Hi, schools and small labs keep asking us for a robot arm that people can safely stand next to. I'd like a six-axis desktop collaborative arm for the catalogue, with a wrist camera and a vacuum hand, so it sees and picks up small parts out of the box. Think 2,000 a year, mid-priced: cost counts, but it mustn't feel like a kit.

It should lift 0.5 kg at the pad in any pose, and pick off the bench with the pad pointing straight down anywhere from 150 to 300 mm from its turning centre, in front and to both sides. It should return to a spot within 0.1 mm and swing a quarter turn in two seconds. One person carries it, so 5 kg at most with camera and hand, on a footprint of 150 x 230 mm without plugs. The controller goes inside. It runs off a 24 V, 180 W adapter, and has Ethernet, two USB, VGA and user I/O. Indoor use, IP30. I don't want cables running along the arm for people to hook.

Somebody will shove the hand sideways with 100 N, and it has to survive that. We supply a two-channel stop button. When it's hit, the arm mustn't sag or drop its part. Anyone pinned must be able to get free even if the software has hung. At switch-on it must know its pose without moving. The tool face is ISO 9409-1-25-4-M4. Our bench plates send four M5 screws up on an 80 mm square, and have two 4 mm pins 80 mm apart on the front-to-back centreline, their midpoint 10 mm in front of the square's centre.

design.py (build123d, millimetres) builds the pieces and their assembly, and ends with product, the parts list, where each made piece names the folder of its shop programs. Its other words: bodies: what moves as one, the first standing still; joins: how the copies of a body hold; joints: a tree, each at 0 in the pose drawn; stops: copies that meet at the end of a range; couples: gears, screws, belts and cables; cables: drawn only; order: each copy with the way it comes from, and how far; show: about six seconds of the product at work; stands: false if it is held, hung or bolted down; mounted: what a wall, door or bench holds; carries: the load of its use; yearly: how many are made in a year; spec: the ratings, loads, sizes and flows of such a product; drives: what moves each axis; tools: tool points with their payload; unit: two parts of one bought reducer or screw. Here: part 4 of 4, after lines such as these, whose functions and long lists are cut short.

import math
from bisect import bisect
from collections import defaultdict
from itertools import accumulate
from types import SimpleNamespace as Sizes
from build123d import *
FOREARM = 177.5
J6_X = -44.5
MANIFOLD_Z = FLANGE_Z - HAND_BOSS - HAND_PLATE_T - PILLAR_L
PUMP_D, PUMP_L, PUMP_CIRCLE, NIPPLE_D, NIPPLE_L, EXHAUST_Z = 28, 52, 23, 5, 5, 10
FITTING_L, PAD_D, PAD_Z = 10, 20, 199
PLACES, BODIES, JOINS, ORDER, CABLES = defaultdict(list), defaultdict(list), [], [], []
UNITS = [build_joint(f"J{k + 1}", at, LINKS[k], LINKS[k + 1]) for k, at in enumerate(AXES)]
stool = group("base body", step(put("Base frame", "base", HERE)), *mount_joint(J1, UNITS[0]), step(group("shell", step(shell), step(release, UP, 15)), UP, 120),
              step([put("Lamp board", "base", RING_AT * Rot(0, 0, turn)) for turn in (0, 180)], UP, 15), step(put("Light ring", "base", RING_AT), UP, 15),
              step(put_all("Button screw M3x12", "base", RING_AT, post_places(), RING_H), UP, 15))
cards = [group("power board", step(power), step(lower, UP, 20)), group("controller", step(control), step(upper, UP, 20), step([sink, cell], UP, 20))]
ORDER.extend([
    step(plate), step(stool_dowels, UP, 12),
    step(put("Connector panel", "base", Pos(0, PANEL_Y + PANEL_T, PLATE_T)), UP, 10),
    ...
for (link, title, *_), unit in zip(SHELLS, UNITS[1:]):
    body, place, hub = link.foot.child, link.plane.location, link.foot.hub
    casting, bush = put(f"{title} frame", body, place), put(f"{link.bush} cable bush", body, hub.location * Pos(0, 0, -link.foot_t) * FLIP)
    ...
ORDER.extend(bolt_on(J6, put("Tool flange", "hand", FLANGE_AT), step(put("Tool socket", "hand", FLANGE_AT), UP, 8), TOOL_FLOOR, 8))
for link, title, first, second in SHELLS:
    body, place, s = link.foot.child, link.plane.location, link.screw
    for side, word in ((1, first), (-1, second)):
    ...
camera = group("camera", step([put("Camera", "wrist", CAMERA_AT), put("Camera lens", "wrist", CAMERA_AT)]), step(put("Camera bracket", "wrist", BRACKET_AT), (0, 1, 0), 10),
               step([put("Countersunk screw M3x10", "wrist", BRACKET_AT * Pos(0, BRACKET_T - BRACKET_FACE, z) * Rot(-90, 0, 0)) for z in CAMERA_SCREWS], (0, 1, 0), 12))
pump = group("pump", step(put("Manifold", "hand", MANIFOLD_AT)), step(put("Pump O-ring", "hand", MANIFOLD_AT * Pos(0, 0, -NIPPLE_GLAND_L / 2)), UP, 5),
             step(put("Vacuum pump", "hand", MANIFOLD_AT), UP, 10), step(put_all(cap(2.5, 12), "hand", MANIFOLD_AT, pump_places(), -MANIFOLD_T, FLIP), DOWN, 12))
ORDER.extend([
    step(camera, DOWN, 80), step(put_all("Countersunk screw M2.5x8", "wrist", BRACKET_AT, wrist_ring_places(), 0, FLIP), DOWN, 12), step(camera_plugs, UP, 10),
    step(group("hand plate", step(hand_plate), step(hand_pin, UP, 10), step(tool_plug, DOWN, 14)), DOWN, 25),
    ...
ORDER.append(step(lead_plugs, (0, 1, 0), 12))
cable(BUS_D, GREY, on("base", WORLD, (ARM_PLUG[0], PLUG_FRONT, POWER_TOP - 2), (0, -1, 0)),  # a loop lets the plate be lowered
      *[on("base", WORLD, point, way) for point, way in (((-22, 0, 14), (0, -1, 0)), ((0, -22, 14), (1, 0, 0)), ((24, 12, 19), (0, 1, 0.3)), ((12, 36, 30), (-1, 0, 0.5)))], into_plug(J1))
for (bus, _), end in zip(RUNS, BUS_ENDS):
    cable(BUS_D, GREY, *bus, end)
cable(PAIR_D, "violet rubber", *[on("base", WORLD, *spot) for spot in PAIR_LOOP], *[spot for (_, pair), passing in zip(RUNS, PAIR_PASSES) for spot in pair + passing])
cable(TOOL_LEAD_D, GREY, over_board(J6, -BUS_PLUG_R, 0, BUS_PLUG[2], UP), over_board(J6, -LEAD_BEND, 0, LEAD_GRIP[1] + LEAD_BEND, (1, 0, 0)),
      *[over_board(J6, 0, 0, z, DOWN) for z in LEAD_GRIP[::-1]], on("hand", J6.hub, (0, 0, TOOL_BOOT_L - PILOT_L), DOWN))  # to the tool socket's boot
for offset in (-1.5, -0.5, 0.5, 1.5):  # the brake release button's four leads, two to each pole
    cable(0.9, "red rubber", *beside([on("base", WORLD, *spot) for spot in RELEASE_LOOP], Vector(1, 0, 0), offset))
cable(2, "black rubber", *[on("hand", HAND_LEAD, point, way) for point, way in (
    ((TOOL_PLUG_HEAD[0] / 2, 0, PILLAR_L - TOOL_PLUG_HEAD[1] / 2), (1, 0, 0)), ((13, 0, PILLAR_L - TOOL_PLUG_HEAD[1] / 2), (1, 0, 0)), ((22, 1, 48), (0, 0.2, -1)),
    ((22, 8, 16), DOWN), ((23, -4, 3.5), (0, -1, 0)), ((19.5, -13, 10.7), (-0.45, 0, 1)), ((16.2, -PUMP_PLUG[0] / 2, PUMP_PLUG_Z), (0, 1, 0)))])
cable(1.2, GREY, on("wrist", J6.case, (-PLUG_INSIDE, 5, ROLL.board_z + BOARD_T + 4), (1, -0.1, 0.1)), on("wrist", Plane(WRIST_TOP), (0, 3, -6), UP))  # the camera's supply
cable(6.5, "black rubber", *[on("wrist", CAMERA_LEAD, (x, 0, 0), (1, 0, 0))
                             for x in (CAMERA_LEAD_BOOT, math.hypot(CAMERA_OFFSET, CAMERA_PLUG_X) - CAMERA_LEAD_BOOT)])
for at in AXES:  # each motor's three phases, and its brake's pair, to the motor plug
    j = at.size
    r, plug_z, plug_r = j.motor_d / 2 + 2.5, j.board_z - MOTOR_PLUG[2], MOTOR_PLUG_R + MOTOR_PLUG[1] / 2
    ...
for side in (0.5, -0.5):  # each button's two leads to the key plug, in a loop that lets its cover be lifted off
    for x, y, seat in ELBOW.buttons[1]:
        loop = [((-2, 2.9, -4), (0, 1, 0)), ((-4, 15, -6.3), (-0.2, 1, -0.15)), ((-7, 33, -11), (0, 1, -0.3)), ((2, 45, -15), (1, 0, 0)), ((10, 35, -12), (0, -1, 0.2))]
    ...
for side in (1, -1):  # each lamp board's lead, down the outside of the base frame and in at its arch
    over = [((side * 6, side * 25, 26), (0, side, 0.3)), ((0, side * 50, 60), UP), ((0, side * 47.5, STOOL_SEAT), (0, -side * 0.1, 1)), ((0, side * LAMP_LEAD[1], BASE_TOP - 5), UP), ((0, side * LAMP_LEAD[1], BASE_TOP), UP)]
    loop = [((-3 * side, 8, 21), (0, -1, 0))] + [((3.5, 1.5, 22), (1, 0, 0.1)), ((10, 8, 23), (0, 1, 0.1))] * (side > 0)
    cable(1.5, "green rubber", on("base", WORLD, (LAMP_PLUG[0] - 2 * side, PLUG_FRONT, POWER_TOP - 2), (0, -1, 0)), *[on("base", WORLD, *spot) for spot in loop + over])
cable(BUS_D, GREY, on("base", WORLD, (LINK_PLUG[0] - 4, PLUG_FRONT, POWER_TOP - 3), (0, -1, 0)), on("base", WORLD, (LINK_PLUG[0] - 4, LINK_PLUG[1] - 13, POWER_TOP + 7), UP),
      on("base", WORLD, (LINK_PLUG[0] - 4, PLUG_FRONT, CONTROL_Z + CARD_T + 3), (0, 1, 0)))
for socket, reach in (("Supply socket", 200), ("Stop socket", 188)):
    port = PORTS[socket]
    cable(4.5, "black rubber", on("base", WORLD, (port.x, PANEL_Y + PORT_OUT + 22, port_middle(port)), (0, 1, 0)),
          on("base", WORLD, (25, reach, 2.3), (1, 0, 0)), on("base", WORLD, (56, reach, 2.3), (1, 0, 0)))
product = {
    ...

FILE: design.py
    # Rails. 24 V, 7.5 A: mains adapter, Supply plug, 8 A fuse in its holder and polarity transistor on the power board.
    # Brake rail, 24 V, 0.65 A: through the force-guided relays K1 and K2 in series. Motor rail, 24 V, 5.5 A at most (the controller shares it out):
    #   through K3 and K4 in series, so a motor that runs on cannot feed a brake. A suppressor diode takes what the motors give back.
    #   K1 and K2 each hold themselves through one channel of the stop button (Stop plug), and feed K3 and K4, which a capacitor across each coil
    #   holds in for 0.1 s more: a stop closes the brakes and then cuts all drives, and only a reset through all four relays' mirror contacts starts them again. The controller reads both rails and both channels.
    # Brake release, 24 V, 0.5 A, on its own fuse ahead of the relays: while the Release button is held (red leads), one pole feeds the brake rail and the
    #   other returns all five coils through a diode on each drive board. The motors stay dead, and no program takes part. With the mains out, a 24 V
    #   battery in the Supply socket serves. With no supply at all the brakes slip at 1.5 times the most that weight and payload ask, 12 N m on
    #   J1 and J2 and 6 on J3, which the gears bear: at the wrist of the stretched arm 35 N sideways, or 56 N upward with a 0.5 kg part held, and the gears' friction.
    # Logic rail, 24 V, 0.6 A, not cut by a stop: camera, pump, release valve and each drive board's 3.3 V converter.
    # 5 V, 2 A: converter on the power board, for the computer, its USB sockets and the lamps. Each thin branch has a resetting fuse.
    # Backup rail, 3 V, 25 uA: the Backup cell on the controller board, for the six turn counters; it lasts 2.8 years without supply, and is changed with it on.
    # Bus cable (motor rail and return of 0.5 mm2; logic rail, brake rail, brake release, backup rail and CAN pair):
    #   power board to J1's board, then through each joint's tube to the next board.
    # Motors J1 to J6: the bridge on the joint's own drive board (2.5 A peak, two phase currents measured), blue lead to its motor plug.
    # Brakes J1 to J5: the switch on the same board, yellow lead. Encoders, absolute over all turns: the angle sensor on that board, beside the magnet ring,
    #   reads the rotor's angle, and a counter with two magnetic latches keeps its turns on the backup rail. The arm knows its pose at each start without
    #   moving. Zeros are taught once, by leading each axis to its stop pin by hand; after a flat cell the arm stays still until that is done again.
    # Teach button: key plug of J4's board; hand buttons: key plug of J6's board; white leads.
    # Vacuum pump, release valve and vacuum switch: J6's outgoing plug, through J6's tube to the tool socket in the flange.
    # Camera: its pictures go by one unbroken shielded twisted pair (violet, 90 ohms, 480 Mbit/s, 1 m) from the wrist socket to the Pair plug beside the
    #   computer, past all drive boards; its supply comes from J6's outgoing plug; black lead outside.
    # Lamps: switch on the power board, a green lead to each half. There is no fan.
    # VGA: a suppressor diode on each line, beside the socket on the controller board.
    "cables": CABLES,
    "order": ORDER,
    "show": [
        {"move": {"J1": -45, "J2": 42, "J3": 25, "J5": -67}, "seconds": 1.5},
        {"move": {"J2": 58, "J3": 30, "J5": -88}, "seconds": 0.7},
        {"move": {"J2": 25, "J3": 5, "J5": -30}, "seconds": 0.8},
        {"move": {"J1": 55, "J2": 10, "J3": -35, "J4": 80, "J5": -20, "J6": 170}, "seconds": 1.8},
        {"move": {"J1": 55, "J2": 55, "J3": 25, "J4": 0, "J5": -80, "J6": -20}, "seconds": 1.5},
        {"move": {"J1": 0, "J2": 0, "J3": 0, "J5": 0, "J6": 0}, "seconds": 1.5}],
    "carries": [{"on": ["Tool flange-1"], "newtons": 5}],
    "stands": False,
    "mounted": ["Base plate-1"],
    "spec": {
        "grams": 4450,
        "volts": 24, "watts": 180, "ip": 30,
        "loads": [{"on": "Hand cover-1", "newtons": 100, "way": [1, 0, 0]}],  # a push by hand
        "flows": [{"of": "air", "bar": 0.55, "in": [J6_X, -FOREARM, PAD_Z + 1], "out": [J6_X + PUMP_D / 2 - 1, -FOREARM, MANIFOLD_Z + EXHAUST_Z], "bore": 2}],
        "mates": [["Tool flange-1", "PCD 25"], ["Base plate-1", "holes 80"]]},
}
